Subject: Adjustable brass wall sconce

Hello,

We fit out small hotels and reading rooms. Guests want one lamp that can light a book, a desk or the wall behind them. Please design an adjustable, hard-wired brass wall sconce with a shade, for a single bulb. We expect to take 600 a year.

The light has to reach 950 mm out from the wall, over a desk, and 500 mm to either side of its box. The head should turn all the way round and tilt through at least 80 degrees. Guests set it by hand, without tools, and it must stay where they leave it, even at full stretch. Expect several moves a day for ten years.

It goes on round wall boxes with 8-32 screw holes either 70 or 89 mm apart. The cover at the wall must hide a 110 mm hole in the plaster and be no more than 150 mm across. The shade may be up to 300 mm across. One electrician holds the lamp up while wiring it, so please keep it under 3 kg.

Supply is 120 V. The bulb is a 76 mm globe with an E26 base, and the lamp must be rated for 60 W. It will be submitted to UL 1598, so all metal that a guest can touch must be earthed. The rooms are dry. Visible metal should be bare brass that ages evenly.

We can pay about 220 dollars a lamp. The work will go to a small brass lamp workshop with two people at the bench and no budget for press tools.

Regards,
Purchasing

---

**What a metre of reach does to the joints**

The load is the lamp's own weight. A 0.6 mm brass shade of about 260 mm weighs near 0.3 kg. With socket, bulb, shade holder and half a swivel, the head comes to about 0.54 kg, or 5.3 N. It acts 94 mm beyond the swivel when the head is in line with its arm.

At full stretch the swivel is 615 mm from its clamp. The clamp then sees 5.3 N x 0.71 m + 3.5 N of tube x 0.29 m, about 5 N m with the cord. Straight out from the wall, the mount carries about 11.5 N m: 6.2 from the head, 2.6 from the moving tube, 2.0 from clamp and fixed tube, and the rest from cord and swivel.

**Two crossed tubes**

A two-link arm with a shoulder at the wall is the obvious layout. At 950 mm its shoulder must hold 5.3 N x 0.95 m + 5.5 N x 0.475 m = 7.6 N m by friction, before the elbow's weight. A counterweight could hold the arm instead. For a 610 mm arm pivoted at its middle, that needs 5.3 N x 0.42 m / 0.305 m = 7.3 N, or 0.75 kg. The lamp would pass 3 kg, and the arm would lose nearly half its reach.

I fix one tube square to the wall and let a second cross it in a sliding clamp. The wall joint is then solid, and no friction joint sees more than about 5 N m. The fixed tube is 457 mm long and the moving one 610 mm. The clamp slides 408 mm, and the arm slides 576 mm through it.

Both tubes are hard-drawn C260, 13 mm outside with a 2 mm wall. The 9 mm bore passes the 6 mm cord and is the core size for an M10 x 1 lamp thread. A 1 mm wall would leave an 11 mm bore, with nothing to tap. Bending at the collar is 11.5 N m / 166 mm³ = 69 MPa from the lamp's weight alone. A guest's hand on the head adds to that, and tube, solder and mount have yet to be worked out for it.

**One stud, two keys**

An M6 stud runs through the clamp with a key at each end. The tee key draws a slit sleeve shut on the fixed tube. The wing key presses two vee-grooved jaws on the moving tube and locks its tilt. A single key would free everything at once, with a metre of lamp in the user's hand. The keys differ in shape, so they can be told apart by touch.

At 2 N m a key gives 2 / (0.2 x 6 mm) = 1,670 N. The tee key's balls are 36 mm apart, so that takes 56 N on each, a firm pinch. The sleeve should then hold about 12 N m, an estimate to be tested.

The jaws meet at heels 18 mm behind the stud, and the tube lies 11 mm in front of it. The tube therefore gets 18/29, or 62%, of the force.

Tilt is the hard one. With a cautious 1,500 N in the stud, flat faces 22 mm across would hold about 0.10 x 1,500 N x 8.6 mm = 1.3 N m. A greased cone of 12 degrees a side multiplies that: 0.10 x 1,500 N x 10.1 mm / 0.306 = 5.0 N m, and 6.4 N m at a friction of 0.15. Teeth would hold more, but only in steps. Twelve degrees is above the friction angle of 8.5 degrees, so the cone lets go.

A spring inside the cone lifts the jaws with about 50 N when the wing key is slackened. It also keeps them on the tube. After half a turn of the key the drag is about 12 N at a friction of 0.15, but 8 N at 0.10, against 9 N of arm and head. A steep arm may therefore slip, until the rib asked for below keeps it level.

**A swivel that wires can pass**

The head needs no key: it is pushed to its angle. Two hollow brass halves make a 21 mm ball. Disc springs press their rims together with about 640 N, which gives 0.15 x 640 N x 9.75 mm = 0.94 N m against the head's 0.5 N m. Springs follow wear; a plain screw would go slack. The pivot screw is brass, as its head shows. The 640 N on its 7.2 mm² neck makes 89 MPa, and the springs' inner edge bears on the head, close to the shank. Tightening the screw on its shoulder can pull harder than the springs, so its torque must be worked out. The cores run in glass-braid sleeving round a smooth shank. A pin in a track limits the swing to 94 degrees, so the cores can't be wound up.

**Holding on to the box**

A plain strap across the box would block the middle, where the cord grip reaches 3.5 mm behind the wall plane. The crossbar is therefore a ring with slotted ears for both hole spacings. Two standoffs on a backing disc stand on it, 53 mm above and below the arm. The lower one takes 11.5 N m / 0.053 m = 217 N, and each canopy stud pulls with half of that. The collar's spigot has a flat, which passes the arm's torque to the disc.

**Making 600 without press tools**

- The canopy, shade holder (fitter) and shade are spun from C260. They need mandrels instead of dies, one sheet thickness and rounded corners.
- Clamp body, jaws and keys are lost-wax castings in CC754S, machined only where they fit. Milling them from solid would cost more time and metal. The clamp's slit is cut last.
- Collar, bushings, cap nuts, thumbscrews, stud cover, pivot screw and swivel halves are turned from C360 bar. The swivel halves are then milled.
- Both arms are sawn from drawn tube, faced and tapped. The lift spring is coiled.
- Crossbar and backing disc are hidden, so the cost aim makes them laser-cut galvanised steel instead of brass.
- Socket, bulb, cord, cord grips, studs, springs other than the lift spring, and standard fasteners are bought.
- Visible brass gets one satin polish and no lacquer, to help it age together. Its three alloys may still tarnish differently, so samples must be aged side by side.

**Putting it together**

1. Solder the fixed arm 18 mm deep into the collar, held by its set screw. Fit canopy, backing disc, lock nut, earth terminal and cord grip.
2. Slide on the clamp with its tee key, then screw in the tip's bushing, which keeps it on.
3. Join the swivel over its sleeved cores and screw it to the adjustable arm, over the cord. Add the tail's bushing.
4. Stack lift spring, inner jaw, stud cover, arm, outer jaw, washer and wing key on the stud. Feed the cord on through the fixed arm and tighten its grips.
5. Wire the socket; add fitter, shade and thumbscrews.
6. On site, screw the crossbar, with its two studs and their spacers in place, to the box, join the wires, push the lamp over the studs and fit two cap nuts and the bulb.

**Check against the brief**

The model that follows lacks the changes asked for below; they hold up its release.

- Reach out, 950 mm: met, 1,074 mm at the swivel.
- Reach sideways, 500 mm: met. The upright stud stands 13.5 mm to one side of the fixed tube, which makes 628 mm on that side and 601 mm on the other.
- Head turns fully and tilts 80 degrees: met; the arm rolls half a turn each way and the swivel moves 94 degrees.
- Stays put at full stretch: missed, as the arm can fall round the fixed tube when the tee key is slack. The hold of the tightened keys is to be tested. The sleeve has margin on paper. The tilt has none at low friction (5.0 against 5 N m) and needs the full 2 N m on its key. A rib in the sleeve, in a groove along the fixed tube, must keep the stud upright, so that the arm swings level and can't fall, tight or slack. This costs the height setting; the groove's strength has to be worked out. The crossbar must let the lamp be set plumb on a box whose holes don't stand one above the other; the slots for that, and the strength they leave, have to be worked out too.
- Set by hand without tools: met in layout; the 2 N m needs a trial with real hands.
- Ten years of moves: missed, because of the keys, the moving tube's turn and the cord's loop, which are among the weak spots below. The swivel is to be tested: its springs are pressed only 0.55 mm, so rim wear of a few tenths lets the head droop. The cores that bend in it need a life test too.
- Box holes at 70 and 89 mm: met, as the ears' slots take screws from 70 to 89 mm apart.
- Cover, 110 to 150 mm: met, 133 mm.
- Shade, 300 mm: met, 259 mm.
- Mass, 3 kg: met, 2.45 kg.
- 120 V, E26, 76 mm globe: met by the socket's 250 V rating and the 11 mm between globe and shade. 60 W: temperatures to be tested.
- UL 1598: missed, as the clamp's earth isn't sure; the rest is to be tested. Earth is bonded behind the canopy and at the socket, because the greased clamp is no reliable conductor. The clamp, the moving tube, the shade and its holder are earthed only by contact. The clamp needs a sprung contact on the fixed tube, whose place and pressure have to be worked out together with the sleeve's rib. The moving tube can't take a lead, as an arm may hold no tap. Its path is through the swivel's rims: at 640 N and a hardness of 1,200 N/mm², 0.000066 ohm mm / 2 x √(3.14 x 1,200 / 640) = 0.00008 ohm. That path needs a continuity test at every angle and after wear, and so do the shade and holder.
- Bare brass throughout: missed in small places. The swivel's screw, the collar's set screw and the thrust washers all show, so they are solid brass. The clamp stud is steel, and a brass cover hides it in the 7 mm gap between the jaws. The cover is 0.3 mm short, so that it can't keep the jaws open. The stud still shows in the clamp's 2 mm slit and at its ends, about 4 and 6 mm down the keys' open holes. A brass stud would cure that, but whether it bears the strongest hand and ten years of turning keys has to be worked out. The nylon screw that shows in the tail isn't metal, so it may stay.
- 600 a year without press tools: no piece needs a press die; the bench hours are not costed, and must be checked against what two people can do.
- 220 dollars: not costed; metal, bought parts and labour have to be priced before release. Spinning, casting, hidden steel and bought fittings serve it.

Some weak spots remain. At 2 N m the sleeve and jaws are estimated to reach yield at single spots, so that is the most a key should get, and the tee key must never be tightened on an empty sleeve. Guests will turn harder, so sleeve and jaws must be thickened to bear the strongest hand, and the M6 stud checked for it. How hard that hand turns has to be measured first. The wing key frees tilt, roll and slide together, so the user must hold the head. Both keys also screw right off, and without the wing key the jaws and arm come away, so the stud needs a stop at each end. The tubes have no stop against turning, and the cord allows only half a turn each way. The moving tube needs one that still lets it slide, on a ring in the jaws that a groove along the tube turns. Ring and groove, and the strength they leave in jaws and tube, have to be worked out. The stop needs some play round the ring, or its own width would cut into the head's full turn. With the clamp near the wall and the arm's tail run right out, the cord's ends come about as far apart as its 745 mm loop is long. The cord can then pull taut before the arm meets its stop, and the cord grips need a pull test. The loop must be longer, by a length to be tried out.

design.py (build123d, millimetres) builds the pieces and their assembly, and ends with product, the parts list, where each made piece names the folder of its shop programs. Its other words: bodies: what moves as one, the first standing still; joins: how the copies of a body hold; joints: a tree, each at 0 in the pose drawn; after: joints that move first; holds_by: the pair that keeps a setting, or hand, or load; stops: copies that meet at the end of a range; springs: their two ends; cables: drawn only; order: each copy with the way it comes from, and how far; show: about six seconds of the product at work; stands: false if it is held, hung or bolted down; mounted: what a wall, door or bench holds; comes_out: pulls right out; yearly: how many are made in a year; spec: the ratings, loads, sizes and flows of such a product; turn: leaves its place by turning.

FILE: design.py
"""Adjustable brass wall lamp: two crossed tubes in a cast clamp, a ball swivel and a cone shade."""
from math import cos, degrees, radians, sin, tan

from build123d import *


REACH = 326  # clamp from the wall
ARM_ANGLE = 41.3  # fall of the adjustable arm
HEAD_OUT = 306  # swivel from the clamp
TEE_KEY_TURN, SWITCH_TURN = -78, 116

# Threads
FINE = 1  # pitch of all lamp threads
NIPPLE_D, NIPPLE_L, NIPPLE_BORE = 10, 8, 7  # M10 x 1 lamp thread
RELIEF_W, RELIEF_DEPTH, EDGE = 2, 0.7, 0.3  # thread relief at a pitch of 1, and broken edges
M3, M4, M5, M6 = 3, 4, 5, 6
M3_PITCH, M4_PITCH, M5_PITCH, M6_PITCH = 0.5, 0.7, 0.8, 1
M4_CLEAR, M6_CLEAR = 4.5, 6.6

# Wall mount
CANOPY_D, CANOPY_H, CANOPY_T, CANOPY_R = 133, 22, 1.5, 3
STUD_SPACING, STUD_L = 89, 28
NUT_D, NUT_H = 9, 10
NUT_DRILLED, NUT_TAPPED = 8, 6.9
CROSSBAR_D, CROSSBAR_T, CROSSBAR_HOLE, EAR_W = 124, 3, 76, 18
BOX_HOLES = (70, 89)  # 8-32 holes of the 3 1/2 and 4 inch round wall boxes
DISC_D, DISC_T = 122, 4
FOOT_D, FOOT_L, FOOT_SPACING = 7.1, 18, 106  # the disc's feet, above and below the arm
SPACER_L = FOOT_L - DISC_T
EARTH_AT, LUG_T, LUG_L, LUG_D = 30, 0.8, 13, 3.6
FLANGE_D, FLANGE_H, BOSS_D, COLLAR_H, COLLAR_BEVEL = 27, 3, 21, 10, 0.6
SPIGOT_D, SPIGOT_L, SPIGOT_FLAT, SPIGOT_PLAY = 20, 18, 9, 0.3  # M20 x 1 with one flat
SEAT_D, SEAT_L, SET_SCREW_AT, SET_SCREW_L = 13.1, 18, 6.5, 4  # soldered seat of the fixed arm
LOCK_T, EARTH_LOCK_T, M4_NUT_H, M4_FLATS = 1.4, 0.5, 3.2, 7

# Arms
TUBE_D, TUBE_WALL, TUBE_FIT = 13, 2, 13.05  # hard-drawn tube
FIXED_L, ARM_L = 457, 610
TAPPED_L = 16
BUSHING_D, BUSHING_H, BUSHING_R, BELL_R = 14.5, 2.5, 1, 2

# Cord
CORD_D, CORE_D = 6, 2
SLEEVING_D = 4.8  # over the cores in the swivel
GRIP_L, GRIP_H, LINER_D, LINER_L = 9.5, 8, 8.6, 6  # cord grip at the wall
GRUB_AT, GRUB_L, GRUB_SUNK = 22, 6, 0.5  # nylon screw in the tail's wall side, which squeezes the cord to 4.5
CONNECTOR_DEPTH = 8

# Clamp; heights run along its stud from the fixed arm's axis
PIVOT_OFFSET, ARM_OFFSET, ARM_RISE = 13.5, 11, 36
SLEEVE_D, SLEEVE_L, SLIT = 20, 24, 2
SCALLOP_D, SCALLOP_AT = 12, 0.9  # ease the bore at top and bottom, so that the tube is wedged between four lands
BARREL_D, BARREL_LOW, BARREL_HIGH, BARREL_R = 24, -8, 9.5, 4.5
WAIST_D, WAIST_AT, TABLE_LOW, TABLE_AT, SEAM, CAST_R = 17, 11.5, 13.5, 17.5, 0.8, 1
TAPER_D, TAPER_H, TAPER_ANGLE, TAPER_ROOM = 22, 8, 12, 1  # greased friction cone of the tilt
COIL_D, COIL_WIRE, COIL_TURNS, COIL_L, COIL_FREE, COIL_POCKET = 11.5, 1.4, 3, 10, 14, 12.5  # lifts the jaws with 50 N
COIL_AT = TABLE_AT + TAPER_H + TAPER_ROOM - COIL_L
WASHER_T = 1.6
JAW_L, JAW_R, JAW_GAP = 34, 10, 3.5
JAW_BACK, JAW_CORNER, HEEL_W = 20, 4, 4
COVER_BORE, COVER_D, COVER_PLAY = 6.2, 7.6, 0.3  # brass cover of the stud between the jaws
VEE_ANGLE, VEE_DEPTH = 82, 6.7  # flat-bottomed groove, from the arm's axis
JAW_FOOT = ARM_RISE - TABLE_AT - SEAM
CLAMP_STUD_L, CLAMP_STUD_TOP, KEY_TURNS = 80, 59, 12
WING_HUB_D, WING_HUB_H, WING_T = 13, 17, 7
WING_BALL_D, WING_REACH, WING_RISE = 13, 16, 20
WINGS = 3
TEE_HUB_D, TEE_HUB_H, TEE_BAR_D = 12, 15, 6
TEE_BALL_D, TEE_RISE = 10, 10.5
TEE_REACH = 18

# Swivel
BALL_D, NECK_D, NECK_L, BALL_PLAY = 21, 14, 22, 0.2
RIM_BORE, RIM_H = 18, 0.2  # the halves bear only on their rims
CUP_R, CUP_W, CUP_DEPTH, CUP_ANGLE = 5, 6, 4, -165  # the cores' way round one side of the pivot
BORE_L, PASSAGE_D, PASSAGE_SLANT, PASSAGE_AT, PASSAGE_L = 7.5, 5.5, 9, 26, 20  # rises from the axis over the other half's rim
MOUTH_AT, MOUTH_DEPTH = 7.5, 2.5  # opens the passage into the cup
SINK_AT, SINK_D = 6.5, 3.6  # countersinks the cup's end, which faces the other half's mouth when the head is in line
PIVOT_HOLE, PIVOT_SEAT_D, PIVOT_SEAT_AT = 5, 10.3, 5.4
PIVOT_D, PIVOT_THREAD_L, PIVOT_HEAD_D, SLOT_W, SLOT_DEPTH = 4.9, 6, 10, 1.2, 1
SPRING_T = 3.2  # three nested pairs of disc springs, 3.75 high when free, press with 640 N
PIVOT_HEAD_AT = PIVOT_SEAT_AT + SPRING_T
STOP_D, STOP_L, STOP_SUNK, STOP_R, STOP_ANGLE = 2.5, 6, 4, 7, 128  # pin in the arm's half
STOP_HOLE, STOP_DRILL, STOP_DRILLED = 2.48, 2.35, 4.6
TRACK_W, TRACK_DEPTH, SWING = 3, 2.5, 90  # the pin's track in the socket's half
TRACK_START = 180 - STOP_ANGLE
NIPPLE_END = NECK_L + NIPPLE_L
PASSAGE = Pos(X=PASSAGE_AT) * Rot(Y=90 + PASSAGE_SLANT)

# Head; heights run along the socket from the swivel's centre
SHELL_THREAD, SHELL_SHOULDER, SHELL_END = 34, 72.5, 83  # 34 x 1 shade thread of the socket
E26_D, E26_PITCH, CONTACT_AT, BASE_TIP = 26.4, 3.63, 60, 6  # E26 lamp base
TERMINAL_AT, TERMINAL_R, SWITCH_AT, SWITCH_ROOT = 41, 9, 55, 12
GLOBE_D, GLOBE_AT = 76, 136
FITTER_D, FITTER_T, FITTER_R, FITTER_SKIRT, FITTER_HUB = 62, 1.5, 3, 13, 9  # for a 2 1/4 inch neck
FITTER_PILOT = 24  # centre hole of the blank
VENTS, VENT_D, VENT_CIRCLE, VENT_TURN = 12, 5, 24.5, 8
THUMB_ANGLES, THUMB_AT = (60, 180, 300), 9.3
THUMB_L, THUMB_HEAD_D, THUMB_HEAD_H = 10, 6, 3
SHADE_D, SHADE_T, CONE_ANGLE, BEAD_R = 259, 0.6, 13, 1.6
LIP_D, LIP_R, SHADE_HOLE, THROAT_R, THROAT_H = 57, 1.8, 46, 25.5, 10  # 2 1/4 inch neck

ON_FLOOR = (Align.CENTER, Align.CENTER, Align.MIN)
HANGING = (Align.CENTER, Align.CENTER, Align.MAX)


def turned(*outline):
    """A solid of revolution about z, from (radius, z) corners."""
    with BuildPart() as part:
        with BuildSketch(Plane.XZ):
            Polygon(*outline, align=None)
        revolve(axis=Axis.Z)
    return part.part


def threaded_end(d, length, pitch=FINE):
    """A male thread that hangs from a shoulder at z = 0, with its relief and chamfer."""
    r, width, depth = d / 2, RELIEF_W * pitch, RELIEF_DEPTH * pitch
    return turned((0, 0), (r - depth, 0), (r - depth, -width), (r, -width), (r, depth - length), (r - depth, -length), (0, -length))


def drilled(d, depth, angle):
    """A hole down from z = 0 that ends in the drill's point."""
    return turned((0, 0), (d / 2, 0), (d / 2, -depth), (0, -depth - d / 2 / tan(radians(angle / 2))))


def spun(mandrel, thickness):
    """Sheet of one thickness, laid over a mandrel's profile."""
    with BuildPart() as part:
        with BuildSketch(Plane.XZ):
            with BuildLine():
                add(mandrel)
                offset(amount=thickness, side=Side.RIGHT)
            make_face()
        revolve(axis=Axis.Z)
    return part.part


def make_crossbar():  # a ring that lies on the wall and leaves the box open, with two ears for the box screws
    with BuildPart() as part:
        with BuildSketch():
            Circle(CROSSBAR_D / 2)
            Circle(CROSSBAR_HOLE / 2, mode=Mode.SUBTRACT)
            with GridLocations(0, sum(BOX_HOLES) / 2, 1, 2):
                travel = (BOX_HOLES[1] - BOX_HOLES[0]) / 2
                SlotCenterToCenter(travel, EAR_W, rotation=90)
                SlotCenterToCenter(travel, M4_CLEAR, rotation=90, mode=Mode.SUBTRACT)
        extrude(amount=CROSSBAR_T)
        with GridLocations(STUD_SPACING, 0, 2, 1):
            Hole(M4 / 2)
    return part.part


def canopy_mandrel():
    r = CANOPY_D / 2 - CANOPY_T
    with BuildLine() as line:
        FilletPolyline(((SPIGOT_D + SPIGOT_PLAY) / 2, 0), (r, 0), (r, CANOPY_H - CANOPY_T), radius=CANOPY_R)
    return line.wire()


def make_canopy():
    with BuildPart() as part:
        add(spun(canopy_mandrel(), CANOPY_T))
        with GridLocations(STUD_SPACING, 0, 2, 1):
            Hole(M4_CLEAR / 2)
    return part.part


def make_backing_disc():  # its D hole passes the arm's torque to the studs, and its feet take the overhang
    with BuildPart() as part:
        Cylinder(DISC_D / 2, DISC_T, align=ON_FLOOR)
        with BuildSketch():
            Circle((SPIGOT_D + SPIGOT_PLAY) / 2)
            split(bisect_by=Plane.XZ.offset(SPIGOT_FLAT + SPIGOT_PLAY / 2), keep=Keep.BOTTOM)
        extrude(amount=DISC_T, mode=Mode.SUBTRACT)
        with GridLocations(STUD_SPACING, 0, 2, 1):
            Hole(M4_CLEAR / 2)
        with GridLocations(0, FOOT_SPACING, 1, 2):
            Hole(FOOT_D / 2)
        with Locations((0, EARTH_AT)):
            Hole(M4 / 2)
    return part.part


def make_cap_nut():
    with BuildPart() as part:
        Cylinder(NUT_D / 2, NUT_H - NUT_D / 2, align=ON_FLOOR)
        with Locations((0, 0, NUT_H - NUT_D / 2)):
            Sphere(NUT_D / 2)
        Cylinder(M4 / 2, NUT_DRILLED, align=ON_FLOOR, mode=Mode.SUBTRACT)
    return part.part


def make_collar():
    with BuildPart() as part:
        for d, height in ((FLANGE_D, FLANGE_H), (BOSS_D, COLLAR_H)):
            Cylinder(d / 2, height, align=ON_FLOOR)
            chamfer(part.edges().sort_by(Axis.Z)[-1], COLLAR_BEVEL)
        add(split(threaded_end(SPIGOT_D, SPIGOT_L), Plane.XZ.offset(SPIGOT_FLAT), Keep.BOTTOM, Mode.PRIVATE))
        with Locations((0, 0, COLLAR_H)):
            CounterBoreHole(NIPPLE_D / 2, SEAT_D / 2, SEAT_L)
        with BuildSketch(Plane.XZ):  # set screw, on the underside
            with Locations((0, SET_SCREW_AT)):
                Circle(M4 / 2)
        extrude(amount=BOSS_D, mode=Mode.SUBTRACT)
    return part.part


def make_fixed_arm():
    with BuildPart() as part:
        Cylinder(TUBE_D / 2, FIXED_L, align=ON_FLOOR)
        with Locations((0, 0, FIXED_L)):
            CounterBoreHole(TUBE_D / 2 - TUBE_WALL, NIPPLE_D / 2, TAPPED_L)
    return part.part


def make_adjustable_arm():
    with BuildPart() as part:
        Cylinder(TUBE_D / 2, ARM_L, align=ON_FLOOR)
        with Locations(Pos(Z=ARM_L), Rot(X=180)):
            CounterBoreHole(TUBE_D / 2 - TUBE_WALL, NIPPLE_D / 2, TAPPED_L)
        with Locations(Pos(0, -TUBE_D / 2, GRUB_AT) * Rot(X=90)):
            Hole(M5 / 2, TUBE_D / 2)
    return part.part


def make_cord_bushing():
    """Its head stands proud of the tube and stops the clamp."""
    with BuildPart() as part:
        Cylinder(BUSHING_D / 2, BUSHING_H, align=ON_FLOOR)  # a fine knurl on the rim lets fingers screw it home over the cord
        fillet(part.edges().sort_by(Axis.Z)[-1], BUSHING_R)
        add(threaded_end(NIPPLE_D, NIPPLE_L))
        Hole(NIPPLE_BORE / 2)
        fillet(part.edges().group_by(Axis.Z)[-1].sort_by(SortBy.RADIUS)[0], BELL_R)
    return part.part


def taper_r(height):
    """Radius of the tilt's cone at a height above the table."""
    return TAPER_D / 2 - height * tan(radians(TAPER_ANGLE))


def clamp_body_casting(stock=0):
    """A barrel with the tilt's cone on top, and the sleeve at its side."""
    r, waist, table, top = BARREL_D / 2, WAIST_D / 2, TABLE_AT + stock, TABLE_AT + TAPER_H + stock
    with BuildPart() as part:
        with BuildSketch(Plane.XZ):
            with BuildLine():
                FilletPolyline((0, BARREL_LOW), (r, BARREL_LOW), (r, BARREL_HIGH), (waist, WAIST_AT), (waist, TABLE_LOW), (r, TABLE_LOW),
                               (r, table), (taper_r(0) + stock, table), (taper_r(TAPER_H) + stock, top), (0, top),
                               close=True, radius=(0, BARREL_R, BARREL_R, CAST_R, CAST_R, CAST_R, 0, 0, 0, 0))
            make_face()
        revolve(axis=Axis.Z)
        with BuildSketch(Plane.XZ):
            with Locations((-PIVOT_OFFSET, 0)):
                Circle(SLEEVE_D / 2)
        extrude(amount=SLEEVE_L / 2, both=True)
    return part.part


def make_clamp_body():
    """The stud is fast above the slit and free below it, so that the tee key draws the sleeve shut."""
    with BuildPart() as part:
        add(clamp_body_casting())
        with BuildSketch(Plane.XZ):
            with Locations((-PIVOT_OFFSET, 0)):
                Circle(TUBE_FIT / 2)
                with GridLocations(0, 2 * SCALLOP_AT, 1, 2):
                    Circle(SCALLOP_D / 2)
            Rectangle(2 * PIVOT_OFFSET, SLIT)
        extrude(amount=SLEEVE_L, both=True, mode=Mode.SUBTRACT)
        with Locations((0, 0, COIL_AT + COIL_L)):
            CounterBoreHole(M6 / 2, COIL_POCKET / 2, COIL_L)
        Cylinder(M6_CLEAR / 2, -BARREL_LOW, align=HANGING, mode=Mode.SUBTRACT)
    return part.part


def make_lift_spring():
    return make_ring(COIL_D - 2 * COIL_WIRE, COIL_D, COIL_L)


def make_stud_cover():
    """Hides the steel stud between the jaws, and is too short to keep them open."""
    return make_ring(COVER_BORE, COVER_D, 2 * JAW_GAP - COVER_PLAY)


def vee(stock=0):
    """The groove of a jaw, whose flanks wedge the arm."""
    with BuildPart() as part:
        with BuildSketch(Plane.YZ):
            with Locations((-ARM_OFFSET, 0)):
                Trapezoid((TUBE_D - 2 * stock) / cos(radians(VEE_ANGLE / 2)), VEE_DEPTH - stock, 90 - VEE_ANGLE / 2, align=(Align.CENTER, Align.MIN))
        extrude(amount=2 * JAW_L, both=True)
    return part.part


def jaw_casting(stock=0, foot=0):
    """The jaws rock on their heels, behind the stud, and stay open in front of it, where they squeeze the tube."""
    with BuildPart() as part:
        with BuildSketch(Plane.YZ) as section:
            with Locations((-ARM_OFFSET, 0)):
                Rectangle(ARM_OFFSET + JAW_BACK, JAW_R, align=Align.MIN)
                fillet(section.vertices().group_by(Axis.Y)[-1].sort_by(Axis.X)[-1], JAW_CORNER)
                Circle(JAW_R)
            split(bisect_by=Plane.ZX.offset(JAW_GAP))
            with Locations((JAW_BACK - HEEL_W, -stock)):
                Rectangle(HEEL_W, JAW_GAP + stock, align=Align.MIN)
            fillet(section.vertices().sort_by_distance((JAW_BACK - HEEL_W, JAW_GAP))[0], CAST_R)
        extrude(amount=JAW_L / 2, both=True)
        if foot:
            with Locations((0, 0, JAW_R - JAW_CORNER)):
                Cylinder(BARREL_D / 2, foot + stock - JAW_R + JAW_CORNER, align=ON_FLOOR)
            fillet([e for e in part.edges(Select.NEW) if e.center().Z <= JAW_R + 0.01], CAST_R)
        add(vee(stock), mode=Mode.SUBTRACT)
    return part.part


def make_outer_jaw():
    with BuildPart() as part:
        add(jaw_casting())
        Hole(M6_CLEAR / 2)
    return part.part


def make_inner_jaw():
    floor = TAPER_H + TAPER_ROOM
    with BuildPart() as part:
        add(jaw_casting(foot=JAW_FOOT))
        with Locations((0, 0, JAW_FOOT)):
            Cone(taper_r(floor), taper_r(SEAM), floor - SEAM, align=HANGING, mode=Mode.SUBTRACT)
        Hole(M6_CLEAR / 2)
    return part.part


def wing_key_casting(stock=0):
    root, ball = WING_HUB_D / 2 - 2, WING_BALL_D / 2
    with BuildPart() as wing:
        with BuildSketch(Plane.XZ):
            Polygon((root, 0.5), (WING_REACH + ball / 2, WING_RISE - ball / 2), (WING_REACH, WING_RISE),
                    (WING_REACH - ball + 0.5, WING_RISE), (root, WING_HUB_H - 2), align=None)
        extrude(amount=WING_T / 2, both=True)
        fillet(wing.edges().sort_by(SortBy.LENGTH)[-2:], 0.4 * WING_T)
        with Locations((WING_REACH, 0, WING_RISE)):
            Sphere(ball, rotation=(90, 0, 0))
    with BuildPart() as part:
        with Locations((0, 0, -stock)):
            Cylinder(WING_HUB_D / 2, WING_HUB_H + stock, align=ON_FLOOR)
        with PolarLocations(0, WINGS, start_angle=180):
            add(wing.part)
    return part.part


def make_wing_key():
    with BuildPart() as part:
        add(wing_key_casting())
        Hole(M6 / 2)
    return part.part


def tee_key_casting(stock=0):
    with BuildPart() as part:
        with Locations((0, 0, -stock)):
            Cylinder(TEE_HUB_D / 2, TEE_HUB_H + stock, align=ON_FLOOR)
        fillet(part.edges().sort_by(Axis.Z)[-1], CAST_R)
        with Locations((0, 0, TEE_RISE)):
            Cylinder(TEE_BAR_D / 2, 2 * TEE_REACH, rotation=(0, 90, 0))
            with GridLocations(2 * TEE_REACH, 0, 2, 1):
                Sphere(TEE_BALL_D / 2)
    return part.part


def make_tee_key():
    with BuildPart() as part:
        add(tee_key_casting())
        Hole(M6 / 2)
    return part.part


def swivel_half():
    """Half a hollow ball above z = 0, with a whole neck along x; the cores pass from its bore into the cup."""
    with BuildPart() as part:
        Sphere(BALL_D / 2)
        with Locations(Plane.YZ):
            Cylinder(NECK_D / 2, NECK_L, align=ON_FLOOR)
        with Locations(Pos(X=NECK_L) * Rot(Y=-90)):
            add(threaded_end(NIPPLE_D, NIPPLE_L))
        with Locations(Plane.YZ.offset(NIPPLE_END)):
            add(drilled(NIPPLE_BORE, BORE_L, 140), mode=Mode.SUBTRACT)
        with Locations(PASSAGE):
            add(drilled(PASSAGE_D, PASSAGE_L, 118), mode=Mode.SUBTRACT)
        Cylinder(BALL_D / 2 + BALL_PLAY, BALL_D, align=HANGING, mode=Mode.SUBTRACT)
        Cylinder(RIM_BORE / 2, RIM_H, align=ON_FLOOR, mode=Mode.SUBTRACT)
        with BuildSketch():
            SlotArc(CenterArc((0, 0), CUP_R, 0, CUP_ANGLE, mode=Mode.PRIVATE), CUP_W)
        extrude(amount=CUP_DEPTH, mode=Mode.SUBTRACT)
        with BuildSketch():
            SlotCenterPoint(((CUP_R + MOUTH_AT) / 2, 0), (MOUTH_AT, 0), CUP_W)
        extrude(amount=MOUTH_DEPTH, mode=Mode.SUBTRACT)
        with Locations((-SINK_AT, 0, RIM_H)):
            Cone(SINK_D / 2, 0, SINK_D / 2, align=ON_FLOOR, mode=Mode.SUBTRACT)
    return part.part


def make_arm_swivel():
    with BuildPart() as part:
        add(swivel_half())
        with Locations((0, 0, BALL_D / 2)):
            CounterBoreHole(PIVOT_HOLE / 2, PIVOT_SEAT_D / 2, BALL_D / 2 - PIVOT_SEAT_AT)
        with Locations(Rot(Z=STOP_ANGLE) * Pos(X=STOP_R) * Rot(X=180)):
            add(drilled(STOP_DRILL, STOP_DRILLED, 140), mode=Mode.SUBTRACT)
            Hole(STOP_HOLE / 2, STOP_SUNK)
    return part.part


def make_socket_swivel():
    with BuildPart() as part:
        add(swivel_half())
        with Locations(Rot(X=180)):
            CounterBoreHole(M4 / 2, CUP_W / 2, CUP_DEPTH)
        with BuildSketch():
            SlotArc(CenterArc((0, 0), STOP_R, TRACK_START, SWING, mode=Mode.PRIVATE), TRACK_W)
        extrude(amount=TRACK_DEPTH, mode=Mode.SUBTRACT)
    return part.part

def make_pivot_screw():
    """Its shoulder seats in the socket's half and sets the springs; only its smooth shank meets the cores. The head is flush with the ball."""
    with BuildPart() as part:
        with Locations((0, 0, PIVOT_HEAD_AT)):
            Cylinder(PIVOT_HEAD_D / 2, BALL_D / 2, align=ON_FLOOR)
        Sphere(BALL_D / 2, mode=Mode.INTERSECT)
        with Locations((0, 0, -CUP_DEPTH)):
            Cylinder(PIVOT_D / 2, CUP_DEPTH + PIVOT_HEAD_AT, align=ON_FLOOR)
            add(threaded_end(M4, PIVOT_THREAD_L, M4_PITCH))
        with Locations((0, 0, BALL_D / 2)):
            Box(BALL_D, SLOT_W, SLOT_DEPTH, align=HANGING, mode=Mode.SUBTRACT)
    return part.part


def fitter_mandrel():
    """The hub is spun with a floor, at the thread's core size, and opened on the lathe."""
    hub, r, top = (SHELL_THREAD - FINE) / 2, FITTER_D / 2 - FITTER_T, -FITTER_HUB - FITTER_R
    with BuildLine() as line:
        FilletPolyline((FITTER_PILOT / 2, top), (hub, top), (hub, 0), (r, 0), (r, FITTER_SKIRT),
                       radius=(FITTER_R, FITTER_R + FITTER_T, FITTER_R))
    return line.wire()


def make_fitter():
    with BuildPart() as part:
        add(spun(fitter_mandrel(), FITTER_T))
        split(bisect_by=Plane.XY.offset(-FITTER_HUB))
        Hole(SHELL_THREAD / 2)
        with PolarLocations(VENT_CIRCLE, VENTS, start_angle=VENT_TURN):
            Hole(VENT_D / 2)
        with Locations(*[Rot(Z=angle) * Pos(FITTER_D / 2, 0, THUMB_AT) * Rot(Y=90) for angle in THUMB_ANGLES]):
            Hole(M3 / 2, 2 * FITTER_T)
    return part.part


def make_thumbscrew():
    with BuildPart() as part:
        Cylinder(THUMB_HEAD_D / 2, THUMB_HEAD_H, align=ON_FLOOR)
        Cylinder(M3 / 2, THUMB_L, align=HANGING)
        rims = part.edges().filter_by(GeomType.CIRCLE).sort_by(Axis.Z)
        chamfer([rims[0], rims[-1]], EDGE)
    return part.part

def shade_mandrel():
    """Lip, flare at 45 degrees, throat, cone and the bead, which is rolled toward the back."""
    slope = radians(CONE_ANGLE)
    lip = LIP_D / 2 - SHADE_T - LIP_R + LIP_R / tan(radians(45 / 2))
    rim = SHADE_D / 2 - BEAD_R - BEAD_R * sin(slope)
    with BuildLine() as line:
        cone = FilletPolyline((SHADE_HOLE / 2, 0), (lip, 0), (THROAT_R, lip - THROAT_R), (THROAT_R, THROAT_H),
                              (rim, THROAT_H + (rim - THROAT_R) * tan(slope)), radius=LIP_R)
        JernArc(cone @ 1, cone % 1, BEAD_R, -270)
    return line.wire()


def make_shade():
    return spun(shade_mandrel(), SHADE_T)


# Bought parts
def make_socket():
    """Brass-shell E26 socket: hub, domed cap, beaded ring, shell and shade thread."""
    with BuildPart() as part:
        with BuildSketch(Plane.XZ):
            with BuildLine():
                Polyline((7, 29), (7, NECK_L), (NIPPLE_D / 2, NECK_L), (NIPPLE_D / 2, 32), (10, 33), (14, 39), (14, 45), (0, 45),
                         (0, CONTACT_AT), (E26_D / 2, CONTACT_AT), (E26_D / 2, SHELL_END), (SHELL_THREAD / 2, SHELL_END),
                         (SHELL_THREAD / 2, SHELL_SHOULDER), (17.5, SHELL_SHOULDER), (17.5, 50), (18.5, 49),
                         (18.5, 46.5), (18, 46), (18.5, 45.5), (18.5, 42), (17, 41))
                RadiusArc((17, 41), (7, 29), 13)
            make_face()
        revolve(axis=Axis.Z)
        with Locations((0, 0, TERMINAL_AT)):
            with PolarLocations(TERMINAL_R, 3):  # live, neutral and earth terminals
                Cylinder(2.5, 4, align=ON_FLOOR)
        with Locations(Pos(7, 0, 25.5) * Rot(Y=90)):  # the cap's set screw
            Cylinder(2, 3)
        with Locations(Pos(SWITCH_ROOT, 0, SWITCH_AT) * Rot(Y=90)):
            Cylinder(2.1, 8, align=ON_FLOOR, mode=Mode.SUBTRACT)
            Cylinder(3.1, 2.1, align=ON_FLOOR, mode=Mode.SUBTRACT)
    return part.part


def make_switch_key():
    with BuildPart() as part:
        with BuildSketch(Plane.XZ):
            with Locations((31, 0)):
                RectangleRounded(18, 20, 6)
        extrude(amount=1.75, both=True)
        fillet(part.faces().filter_by(Axis.Y).edges(), 1)
        with Locations(Plane.YZ.offset(SWITCH_ROOT)):
            Cylinder(2, 12, align=ON_FLOOR)
            Cylinder(3, 2, align=ON_FLOOR)
    return part.part


def make_bulb():
    with BuildPart() as part:
        add(turned((0, CONTACT_AT), (5, CONTACT_AT), (E26_D / 2, CONTACT_AT + BASE_TIP), (E26_D / 2, SHELL_END + 3),
                   (16, SHELL_END + 11), (22, GLOBE_AT - 28), (0, GLOBE_AT - 28)))
        with Locations((0, 0, GLOBE_AT)):
            Sphere(GLOBE_D / 2)
    return part.part


def make_rod(d, length, align=HANGING):
    with BuildPart() as part:
        Cylinder(d / 2, length, align=align)
    return part.part


def make_screw(d, length, head_d, head_h):
    with BuildPart() as part:
        Cylinder(head_d / 2, head_h, align=ON_FLOOR)
        fillet(part.edges().sort_by(Axis.Z)[-1], 0.8 * head_h)
        Cylinder(d / 2, length, align=HANGING)
        with BuildSketch(Plane.XY.offset(head_h)):
            RegularPolygon(0.31 * d, 6, major_radius=False)
        extrude(amount=-0.6 * head_h, mode=Mode.SUBTRACT)
    return part.part


def make_ring(bore, d, thickness):
    with BuildPart() as part:
        Cylinder(d / 2, thickness, align=ON_FLOOR)
        Hole(bore / 2)
    return part.part


def make_nut(d, flats, height):
    with BuildPart() as part:
        with BuildSketch():
            RegularPolygon(flats / 2, 6, major_radius=False)
        extrude(amount=height)
        Hole(d / 2)
    return part.part


def make_lock_nut():  # DIN 981 KM 4
    with BuildPart() as part:
        add(make_ring(SPIGOT_D, 32, 6))
        with PolarLocations(16, 4):
            Box(4, 4, 6, align=ON_FLOOR, mode=Mode.SUBTRACT)
    return part.part


def make_cord_grip():  # its nose lines the mouth of the tube
    with BuildPart() as part:
        add(make_nut(CORD_D, 15, GRIP_H))
        Cylinder(NIPPLE_D / 2, GRIP_L, align=HANGING)
        Cylinder(LINER_D / 2, GRIP_L + LINER_L, align=HANGING)
        Hole(CORD_D / 2)
    return part.part


def make_earth_terminal():
    with BuildPart() as part:
        with BuildSketch():
            Circle(4)
            Rectangle(LUG_L - 1, LUG_D, align=(Align.MIN, Align.CENTER))
        extrude(amount=LUG_T)
        with Locations(Pos(LUG_L, 0, LUG_D / 2) * Rot(Y=90)):
            Cylinder(LUG_D / 2, 6, align=HANGING)
        Hole(2.15)
    return part.part


def make_wire_connector():
    with BuildPart() as part:
        Cone(5, 3, 18, align=ON_FLOOR)
        Cylinder(3, CONNECTOR_DEPTH, align=ON_FLOOR, mode=Mode.SUBTRACT)
    return part.part


# Frames: z points out of the wall, along the clamp's stud, and along the socket
DROP = (HEAD_OUT + PIVOT_OFFSET) * sin(radians(ARM_ANGLE)) - ARM_RISE * cos(radians(ARM_ANGLE))
DISC_AT = CROSSBAR_T + SPACER_L
FACE_AT = DISC_AT + DISC_T + CANOPY_T  # the skirt stays 0.5 off the wall
ROOT_AT = FACE_AT + COLLAR_H - SEAT_L
TIP_AT = ROOT_AT + FIXED_L
SHADE_SEAT = THROAT_H + (FITTER_D / 2 - FITTER_T - THROAT_R) * tan(radians(CONE_ANGLE)) - SHADE_T / cos(radians(CONE_ANGLE))
WALL = Pos(Z=DROP + SHADE_D / 2) * Rot(X=90)
COLLAR = WALL * Pos(Z=FACE_AT)
DISC = WALL * Pos(Z=DISC_AT)
BEHIND = DISC * Rot(Y=180)
EARTH = BEHIND * Pos(Y=EARTH_AT)
GRIP = COLLAR * Pos(Z=-SPIGOT_L) * Rot(Y=180)
CLAMP = WALL * Pos(Z=REACH) * Rot(Z=-ARM_ANGLE) * Pos(X=PIVOT_OFFSET) * Rot(X=-90)
UNDER = CLAMP * Pos(Z=BARREL_LOW - WASHER_T)
JAWS = CLAMP * Pos(Z=ARM_RISE)
SWIVEL = JAWS * Pos(HEAD_OUT, -ARM_OFFSET)
TAIL = SWIVEL * Pos(X=-NECK_L - ARM_L) * Rot(Y=-90)
ARM_HALF = SWIVEL * Rot(Z=180)
HEAD = Pos(SWIVEL.position) * Rot(X=-90)
SOCKET = HEAD * Rot(Z=SWITCH_TURN)
FITTER = HEAD * Pos(Z=SHELL_SHOULDER + FITTER_HUB)
STUDS = [WALL * Pos(X=side * STUD_SPACING / 2) for side in (-1, 1)]
THUMBS = [FITTER * Rot(Z=angle) * Pos(THROAT_R + SHADE_T + THUMB_L, 0, THUMB_AT) * Rot(Y=90) for angle in THUMB_ANGLES]
CONNECTORS = [WALL * Rot(Z=angle) * Pos(12, 0, -16) * Rot(Y=180) for angle in (-90, 30, 150)]

if __name__ == "__main__":
    stud, spacer, box_screw = make_rod(M4, STUD_L), make_nut(M4, M4_FLATS, SPACER_L), make_screw(4.2, 12.7, 8, 3)
    cap_nut, bushing, thumbscrew = make_cap_nut(), make_cord_bushing(), make_thumbscrew()
    thrust_washer, connector = make_ring(6.4, 12, WASHER_T), make_wire_connector()
    assembly = Compound(children=[
        WALL * make_crossbar(),  # Crossbar-1
        *[WALL * Pos(0, side * BOX_HOLES[0] / 2, CROSSBAR_T) * box_screw for side in (-1, 1)],  # Box screw
        *[place * Pos(Z=STUD_L) * stud for place in STUDS],  # Canopy stud
        *[place * Pos(Z=CROSSBAR_T) * spacer for place in STUDS],  # Stud spacer
        *[place * Pos(Z=FACE_AT) * cap_nut for place in STUDS],  # Cap nut
        COLLAR * Pos(Z=-CANOPY_T) * Rot(Y=180) * make_canopy(),  # Canopy-1
        DISC * make_backing_disc(),  # Backing disc-1
        *[BEHIND * Pos(0, side * FOOT_SPACING / 2, -DISC_T) * make_ring(M4, FOOT_D, FOOT_L) for side in (-1, 1)],  # Standoff
        COLLAR * make_collar(),  # Collar-1
        COLLAR * Pos(0, -TUBE_D / 2 - SET_SCREW_L, SET_SCREW_AT) * Rot(X=90) * make_rod(M4, SET_SCREW_L),  # Collar set screw-1
        BEHIND * make_ring(21, 33, LOCK_T),  # Lock washer-1
        BEHIND * Pos(Z=LOCK_T) * make_lock_nut(),  # Lock nut-1
        GRIP * make_cord_grip(),  # Cord grip-1
        EARTH * Pos(Z=-DISC_T) * make_rod(M4, 12, ON_FLOOR),  # Earth stud-1
        EARTH * make_earth_terminal(),  # Earth terminal-1
        EARTH * Pos(Z=LUG_T) * make_ring(4.3, 8, EARTH_LOCK_T),  # Earth washer-1
        EARTH * Pos(Z=LUG_T + EARTH_LOCK_T) * make_nut(M4, M4_FLATS, M4_NUT_H),  # Earth nut-1
        *[place * connector for place in CONNECTORS],  # Wire connector
        WALL * Pos(Z=ROOT_AT) * make_fixed_arm(),  # Fixed arm-1
        *[place * bushing for place in (WALL * Pos(Z=TIP_AT), TAIL)],  # Cord bushing
        CLAMP * make_clamp_body(),  # Clamp body-1
        CLAMP * Pos(Z=CLAMP_STUD_TOP) * make_rod(M6, CLAMP_STUD_L),  # Clamp stud-1
        *[place * thrust_washer for place in (UNDER, JAWS * Pos(Z=JAW_R))],  # Thrust washer
        UNDER * Rot(Z=TEE_KEY_TURN) * Rot(X=180) * make_tee_key(),  # Tee key-1
        CLAMP * Pos(Z=COIL_AT) * make_lift_spring(),  # Lift spring-1
        JAWS * Rot(Y=180) * make_inner_jaw(),  # Inner jaw-1
        JAWS * Pos(Z=-JAW_GAP) * make_stud_cover(),  # Stud cover-1
        JAWS * make_outer_jaw(),  # Outer jaw-1
        JAWS * Pos(Z=JAW_R + WASHER_T) * make_wing_key(),  # Wing key-1
        TAIL * Rot(X=180) * make_adjustable_arm(),  # Adjustable arm-1
        TAIL * Pos(0, TUBE_D / 2 - GRUB_SUNK, -GRUB_AT) * Rot(X=-90) * make_rod(M5, GRUB_L),  # Cord grip screw-1
        ARM_HALF * make_arm_swivel(),  # Arm swivel-1
        ARM_HALF * Rot(Z=STOP_ANGLE) * Pos(STOP_R, 0, STOP_SUNK - STOP_L) * make_rod(STOP_D, STOP_L, ON_FLOOR),  # Stop pin-1
        SWIVEL * Rot(Z=90) * Rot(X=180) * make_socket_swivel(),  # Socket swivel-1
        SWIVEL * Pos(Z=PIVOT_SEAT_AT) * make_ring(5.2, 10, SPRING_T),  # Spring washer-1
        SWIVEL * make_pivot_screw(),  # Pivot screw-1
        SOCKET * make_socket(),  # Socket-1
        SOCKET * Pos(Z=SWITCH_AT) * make_switch_key(),  # Switch key-1
        FITTER * make_fitter(),  # Fitter-1
        *[place * thumbscrew for place in THUMBS],  # Thumbscrew
        FITTER * Pos(Z=FITTER_SKIRT - SHADE_SEAT) * make_shade(),  # Shade-1
        HEAD * make_bulb(),  # Bulb-1
    ])


def at(frame, x=0, y=0, z=0):
    return [round(v, 3) for v in (frame * Pos(x, y, z)).position]


def way(frame, x=0, y=0, z=0):
    return [round(v, 5) for v in ((frame * Pos(x, y, z)).position - frame.position).normalized()]


def thread(male, d, pitch, start, end, frame=Location()):
    """A thread along a frame's z axis."""
    return {"male": male, "d": d, "pitch": pitch, "from": at(frame, z=start), "to": at(frame, z=end)}


def made(name, material, *threads, finish="brass"):
    return {name: {"folder": name.lower().replace(" ", "_"), "material": material, "finish": finish, "threads": list(threads)}}


def bought(name, material, finish, grams, *threads):
    return {"bought": name, "material": material, "finish": finish, "grams": grams, "threads": list(threads)}


def put(direction, travel, *copies):
    return {"put": list(copies), "from": direction, "travel": travel}


def core(colour, *through):
    return {"d": CORE_D, "finish": f"{colour} plastic", "through": list(through)}


BAR, SHEET, CAST = "brass C360", "brass C260", "brass CC754S"
STEEL, WIRE = "galvanised steel DX51D", "spring steel"
SOCKET_UNIT = "E26 brass-shell lamp socket 250 V 250 W with turn-key switch, earth terminal and cap set screw"
OUT, ALONG, STUD_UP, BEAM = way(WALL, z=1), way(CLAMP, x=1), way(CLAMP, z=1), way(HEAD, z=1)
BACK, AFT, STUD_DOWN = way(WALL, z=-1), way(CLAMP, x=-1), way(CLAMP, z=-1)
NIPPLE = thread(True, NIPPLE_D, FINE, NECK_L + RELIEF_W, NIPPLE_END, Rot(Y=90))

NUT_MET = NUT_H - 1  # the inner jaw meets a cap nut's dome beside its top
REACH_RANGE = [FACE_AT + NUT_MET + JAW_BACK - REACH, TIP_AT - SLEEVE_L / 2 - REACH]
ARM_RANGE = [NECK_L + JAW_L / 2 - HEAD_OUT, NECK_L + ARM_L - JAW_L / 2 - HEAD_OUT]
OVERRUN = degrees((TRACK_W - STOP_D) / 2 / STOP_R)
SWIVEL_RANGE = [-SWING - OVERRUN, OVERRUN]  # from in line with the arm to square with it
SLACK = 180  # half a turn of a key frees what it holds
LIFT = M6_PITCH * SLACK / 360

# The cord's free loop, as (across, up, out of the wall) from the canopy's centre; 745 long
NEAR_LOOP = [(-4, -19, 535), (-19, -42, 585), (-58, -56, 608), (-100, -34, 585), (-123, 1, 540), (-141, 35, 485)]
FAR_LOOP = [(-191, 72, 400), (-249, 129, 315), (-267, 183, 288), (-259, 220, 298), (-238, 240, 326)]
cables = [{"d": CORD_D, "finish": "#b5a791 fabric", "through": [
    ["frame", at(GRIP, z=GRIP_H), OUT], ["frame", at(WALL, z=TIP_AT + BUSHING_H), OUT],
    *[["clamp", at(WALL, *p)] for p in NEAR_LOOP], *[["jaws", at(WALL, *p)] for p in FAR_LOOP],
    ["arm", at(TAIL, z=BUSHING_H), ALONG], ["arm", at(SWIVEL, x=-NIPPLE_END), ALONG]]}]


def through_swivel(side=0, rise=0):
    """From the arm's nipple round the pivot's shank to the socket's nipple."""
    mouth, over = CUP_R + CUP_W / 2, MOUTH_DEPTH
    return [["arm", at(SWIVEL, -NIPPLE_END, side, rise), ALONG], ["arm", at(SWIVEL, -mouth, side, rise + over)],
            ["head", at(SWIVEL * Rot(Z=135), CUP_R + side, 0, rise)], ["head", at(SWIVEL, -side, mouth, rise - over)],
            ["head", at(SWIVEL, -side, NIPPLE_END, rise), BEAM]]


# The cores pass the swivel in glass-braid sleeving, and are laid with the head in line, so that bending it only slackens them
cables.append({"d": SLEEVING_D, "finish": "white fabric", "through": through_swivel()})
for i, colour in enumerate(("black", "white", "green")):  # live, neutral and earth, at both ends of the cord
    side, rise = (i - 1) * CORE_D / 2, (0.6 if i == 1 else -0.3) * CORE_D
    cables += [core(colour, ["frame", at(CONNECTORS[i], z=CONNECTOR_DEPTH), OUT], ["frame", at(GRIP, side, 0, GRIP_H), OUT]),
               core(colour, *through_swivel(side, rise), ["head", at(SOCKET * Rot(Z=120 * i), TERMINAL_R, 0, TERMINAL_AT), BEAM])]
cables.append(core("green", ["frame", at(CONNECTORS[2], z=CONNECTOR_DEPTH), OUT], ["frame", at(WALL, -20, 14, 0)],
                   ["frame", at(WALL, -23, 23, 10)], ["frame", at(EARTH, LUG_L, 0, LUG_D / 2), way(EARTH, x=-1)]))

product = {
    "name": "Adjustable brass wall lamp",
    "yearly": 600,
    "pieces": {
        **made("Crossbar", STEEL, *[thread(False, M4, M4_PITCH, 0, CROSSBAR_T, Pos(X=side * STUD_SPACING / 2)) for side in (-1, 1)], finish="zinc steel"),
        **made("Backing disc", STEEL, finish="zinc steel"),
        **made("Canopy", SHEET),
        **made("Cap nut", BAR, thread(False, M4, M4_PITCH, 0, NUT_TAPPED)),
        **made("Collar", BAR, thread(False, NIPPLE_D, FINE, -SPIGOT_L, COLLAR_H - SEAT_L)),
        **made("Fixed arm", SHEET, thread(False, NIPPLE_D, FINE, FIXED_L - TAPPED_L, FIXED_L)),
        **made("Adjustable arm", SHEET, thread(False, NIPPLE_D, FINE, 0, TAPPED_L), thread(False, NIPPLE_D, FINE, ARM_L - TAPPED_L, ARM_L),
               thread(False, M5, M5_PITCH, TUBE_D / 2 - TUBE_WALL, TUBE_D / 2, Pos(Z=GRUB_AT) * Rot(X=90))),
        **made("Cord bushing", BAR, thread(True, NIPPLE_D, FINE, -RELIEF_W, -NIPPLE_L)),
        **made("Stud cover", BAR),
        **made("Clamp body", CAST), **made("Inner jaw", CAST), **made("Outer jaw", CAST), **made("Wing key", CAST), **made("Tee key", CAST),
        **made("Lift spring", WIRE, finish="blackened steel"),
        **made("Arm swivel", BAR, NIPPLE), **made("Socket swivel", BAR, NIPPLE, thread(False, M4, M4_PITCH, CUP_DEPTH, BALL_D / 2)),
        **made("Pivot screw", BAR, thread(True, M4, M4_PITCH, -RELIEF_W * M4_PITCH, -PIVOT_THREAD_L, Pos(Z=-CUP_DEPTH))),
        **made("Fitter", SHEET, *[thread(False, M3, M3_PITCH, FITTER_D / 2 - FITTER_T, FITTER_D / 2, Rot(Z=angle) * Pos(Z=THUMB_AT) * Rot(Y=90))
                                  for angle in THUMB_ANGLES]),
        **made("Thumbscrew", BAR, thread(True, M3, M3_PITCH, -1, -THUMB_L)),
        **made("Shade", SHEET),
        "Box screw": bought("8-32 x 1/2 pan head screw for the wall box", "steel", "zinc steel", 2),
        "Canopy stud": {"bought": f"ROD M4x{STUD_L}"},
        "Stud spacer": bought(f"hexagon spacer M4 x {SPACER_L}, tapped through", "steel", "zinc steel", 3, thread(False, M4, M4_PITCH, 0, SPACER_L)),
        "Standoff": {"bought": f"STANDOFF M4x{FOOT_L}"},
        "Collar set screw": bought(f"brass slotted set screw M4x{SET_SCREW_L}", "brass", "brass", 0.4, thread(True, M4, M4_PITCH, 0, -SET_SCREW_L)),
        "Lock washer": bought("DIN 6797 J toothed lock washer 21", "steel", "zinc steel", 4),
        "Lock nut": bought("DIN 981 KM 4 slotted lock nut M20x1", "steel", "zinc steel", 20, thread(False, SPIGOT_D, FINE, 0, 6)),
        "Earth stud": {"bought": "STUD M4x12"},
        "Earth washer": bought("DIN 6797 A toothed lock washer 4.3", "steel", "zinc steel", 0.2),
        "Earth nut": {"bought": "ISO4032 M4"},
        "Earth terminal": bought("crimp ring terminal M4", "copper", "tin", 1),
        "Cord grip": bought("strain relief cord grip M10x1 with insulating bush, for 6 mm cord", "PA6", "black plastic", 3,
                            thread(True, NIPPLE_D, FINE, 0, -GRIP_L)),
        "Cord grip screw": bought(f"nylon grub screw M5x{GRUB_L} with flat point, for cord grips", "PA6", "white plastic", 0.1,
                                  thread(True, M5, M5_PITCH, 0, -GRUB_L)),
        "Wire connector": bought("twist-on wire connector 300 V", "PP", "orange plastic", 1),
        "Clamp stud": {"bought": f"ROD M6x{CLAMP_STUD_L}"},
        "Thrust washer": bought(f"solid brass washer M6, 12 x 6.4 x {WASHER_T}", "brass", "brass", 1.1),
        "Spring washer": bought("DIN 2093 A disc spring 10 x 5.2 x 0.5, three nested pairs in series", WIRE, "blackened steel", 1.4),
        "Stop pin": {"bought": f"ISO2338 {STOP_D}x{STOP_L}"},
        "Socket": bought(SOCKET_UNIT, "brass", "brass", 85, thread(False, NIPPLE_D, FINE, NECK_L, NIPPLE_END + RELIEF_W),
                         thread(True, SHELL_THREAD, FINE, SHELL_SHOULDER, SHELL_END), thread(False, E26_D, E26_PITCH, SHELL_END, CONTACT_AT)),
        "Switch key": bought(SOCKET_UNIT, "brass", "brass", 8),
        "Bulb": bought("LED globe bulb E26 120 V 6 W", "glass", "white plastic", 55, thread(True, E26_D, E26_PITCH, SHELL_END, CONTACT_AT + BASE_TIP)),
    },

    "bodies": {
        "frame": ["Crossbar-1"],
        "clamp": ["Clamp body-1", "Clamp stud-1", "Thrust washer-1", "Lift spring-1"],
        "tee key": ["Tee key-1"],
        "wing key": ["Wing key-1"],
        "jaws": ["Inner jaw-1", "Stud cover-1", "Outer jaw-1", "Thrust washer-2"],  # the lift spring keeps them shut on the tube, with a drag that bears its weight
        "arm": ["Adjustable arm-1", "Cord bushing-2", "Cord grip screw-1", "Arm swivel-1", "Stop pin-1"],
        "head": ["Socket swivel-1", "Spring washer-1", "Pivot screw-1", "Socket-1", "Fitter-1", "Shade-1", "Bulb-1",
                 "Thumbscrew-1", "Thumbscrew-2", "Thumbscrew-3"],  # bulb and thumbscrews unscrew by hand, and free the shade
        "switch key": ["Switch key-1"],
    },
    "joins": [*[[copy, "Backing disc-1", "press"] for copy in ("Earth stud-1", "Standoff-1", "Standoff-2")],  # self-clinching
              ["Stop pin-1", "Arm swivel-1", "press"],
              ["Fixed arm-1", "Collar-1", "solder"]],  # tin-silver, which leaves the drawn tube hard

    "joints": [
        # Sleeve and arm have no stop to their turn: their range is the one turn that the cord allows
        # The shade is turned away from the wall before the sleeve slides right in
        {"name": "sleeve", "type": "turn-slide", "on": "frame", "moves": "clamp", "at": at(WALL, z=REACH), "axis": OUT,
         "range": {"slide": REACH_RANGE, "turn": [-180, 180]}, "holds_by": ["Clamp body-1", "Fixed arm-1"], "after": {"tee key": SLACK}},
        {"name": "tee key", "type": "screw", "on": "clamp", "moves": "tee key", "at": at(CLAMP), "axis": STUD_DOWN,
         "pitch": M6_PITCH, "range": [0, KEY_TURNS * 360], "comes_out": True},
        {"name": "wing key", "type": "screw", "on": "clamp", "moves": "wing key", "at": at(CLAMP), "axis": STUD_UP,
         "pitch": M6_PITCH, "range": [0, KEY_TURNS * 360], "comes_out": True},
        # The tilt has no stop of its own, and ends where the shade comes to the wall
        {"name": "tilt", "type": "turn-slide", "on": "clamp", "moves": "jaws", "at": at(JAWS), "axis": STUD_UP,
         "range": {"slide": [0, LIFT], "turn": [-265, 55]}, "holds_by": ["Clamp body-1", "Inner jaw-1"],
         "after": {"wing key": SLACK, "tilt.slide": LIFT, "sleeve.slide": 100}},
        {"name": "arm", "type": "turn-slide", "on": "jaws", "moves": "arm", "at": at(JAWS, y=-ARM_OFFSET), "axis": ALONG,
         "range": {"slide": ARM_RANGE, "turn": [-180, 180]}, "holds_by": ["Outer jaw-1", "Adjustable arm-1"], "after": {"wing key": SLACK, "swivel": -90}},
        # The disc springs press the two rims together, and these give most of the friction
        {"name": "swivel", "type": "hinge", "on": "arm", "moves": "head", "at": at(SWIVEL), "axis": STUD_UP,
         "range": SWIVEL_RANGE, "holds_by": ["Spring washer-1", "Arm swivel-1"]},
        {"name": "switch", "type": "hinge", "on": "head", "moves": "switch key", "at": at(SOCKET, z=SWITCH_AT), "axis": way(SOCKET, x=1)},
    ],
    "stops": [
        {"joint": "sleeve.slide", "at": REACH_RANGE[0], "between": ["Inner jaw-1", "Cap nut-2"]},
        {"joint": "sleeve.slide", "at": REACH_RANGE[1], "between": ["Clamp body-1", "Cord bushing-1"]},
        {"joint": "arm.slide", "at": ARM_RANGE[0], "between": ["Arm swivel-1", "Outer jaw-1"]},
        {"joint": "arm.slide", "at": ARM_RANGE[1], "between": ["Cord bushing-2", "Outer jaw-1"]},
        *[{"joint": "swivel", "at": end, "between": ["Stop pin-1", "Socket swivel-1"]} for end in SWIVEL_RANGE],
    ],
    "springs": [{"copy": "Lift spring-1", "from": ["clamp", at(CLAMP, z=COIL_AT)], "to": ["jaws", at(CLAMP, z=COIL_AT + COIL_L)]}],
    "cables": cables,
    # Clamp stud, pivot screw, arm swivel and both bushings go in with thread lock
    # The cord is fed as the pieces go together, and the connectors go on with the lamp held before the box, into which they then pass
    "order": [
        {"group": "clamp", "steps": [
            {"put": ["Clamp body-1"]}, put(STUD_UP, 50, "Clamp stud-1"), put(STUD_DOWN, 20, "Thrust washer-1"), put(STUD_DOWN, 20, "Tee key-1")]},
        {"group": "arm", "steps": [
            {"put": ["Arm swivel-1"]}, put(STUD_DOWN, 15, "Stop pin-1"), put(STUD_DOWN, 25, "Socket swivel-1"),
            put(STUD_UP, 10, "Spring washer-1"), put(STUD_UP, 25, "Pivot screw-1"),
            put(AFT, 15, "Adjustable arm-1"), put(AFT, 15, "Cord bushing-2"), put(BEAM, 10, "Cord grip screw-1")]},
        {"group": "disc", "steps": [{"put": ["Backing disc-1"]}, put(OUT, 25, "Earth stud-1", "Standoff-1", "Standoff-2")]},
        {"group": "crossbar", "steps": [  # the studs are set flush with its back, and locked by the spacers
            {"put": ["Crossbar-1"]}, put(OUT, 10, "Canopy stud-1", "Canopy stud-2"), put(OUT, 30, "Stud spacer-1", "Stud spacer-2")]},
        {"group": "lamp", "steps": [
            {"put": ["Collar-1"]}, put(OUT, 25, "Fixed arm-1"), put([0, 0, -1], 10, "Collar set screw-1"),
            put(BACK, 25, "Canopy-1"), put(BACK, 30, "@disc"), put(BACK, 25, "Lock washer-1", "Earth terminal-1"),
            put(BACK, 25, "Earth washer-1"), put(BACK, 25, "Lock nut-1", "Earth nut-1"), put(BACK, 20, "Cord grip-1"),
            put(OUT, 180, "@clamp"), put(OUT, 15, "Cord bushing-1"),
            put(STUD_UP, 50, "Lift spring-1"), put(STUD_UP, 50, "Inner jaw-1"), put(STUD_UP, 40, "Stud cover-1"), put(STUD_UP, 40, "@arm"),
            put(STUD_UP, 30, "Outer jaw-1"), put(STUD_UP, 20, "Thrust washer-2"), put(STUD_UP, 20, "Wing key-1"),
            put(BEAM, 15, "Socket-1", "Switch key-1"), put(BEAM, 20, "Fitter-1"), put(BEAM, 20, "Shade-1"),
            *[put(way(place, z=1), 10, f"Thumbscrew-{i + 1}") for i, place in enumerate(THUMBS)],
            put(BACK, 15, "Wire connector-1", "Wire connector-2", "Wire connector-3")]},
        {"put": ["@crossbar"]},
        put(OUT, 15, "Box screw-1", "Box screw-2"),
        put(OUT, 70, "@lamp"),
        put(OUT, 15, "Cap nut-1", "Cap nut-2"),
        put(BEAM, 65, "Bulb-1"),
    ],
    "show": [
        {"move": {"switch": 90}, "seconds": 0.5},
        {"light": True, "seconds": 0.5},
        {"move": {"tee key": SLACK, "wing key": SLACK, "tilt.slide": LIFT}, "seconds": 0.7},
        {"move": {"sleeve.turn": 55, "sleeve.slide": 25, "tilt.turn": -20, "arm.slide": 30}, "seconds": 1.5},
        {"move": {"arm.turn": -90}, "seconds": 0.9},
        {"move": {"tee key": 0, "wing key": 0, "tilt.slide": 0}, "seconds": 0.7},
        {"move": {"swivel": -SWING}, "seconds": 1},
        {"move": {"swivel": -30}, "seconds": 0.8},
    ],
    "stands": False,
    "mounted": ["Crossbar-1", "Box screw-1", "Box screw-2"],
    # Hard-wired, so the house's breaker is its fuse; rated for a 60 W bulb, sold with a 6 W one
    "spec": {"volts": 120, "watts": 60, "grams": 2450, "mates": [["Crossbar-1", f"holes {spacing}"] for spacing in BOX_HOLES],
             "loads": [{"joint": key, "newton_metres": 2} for key in ("tee key", "wing key")]},
}
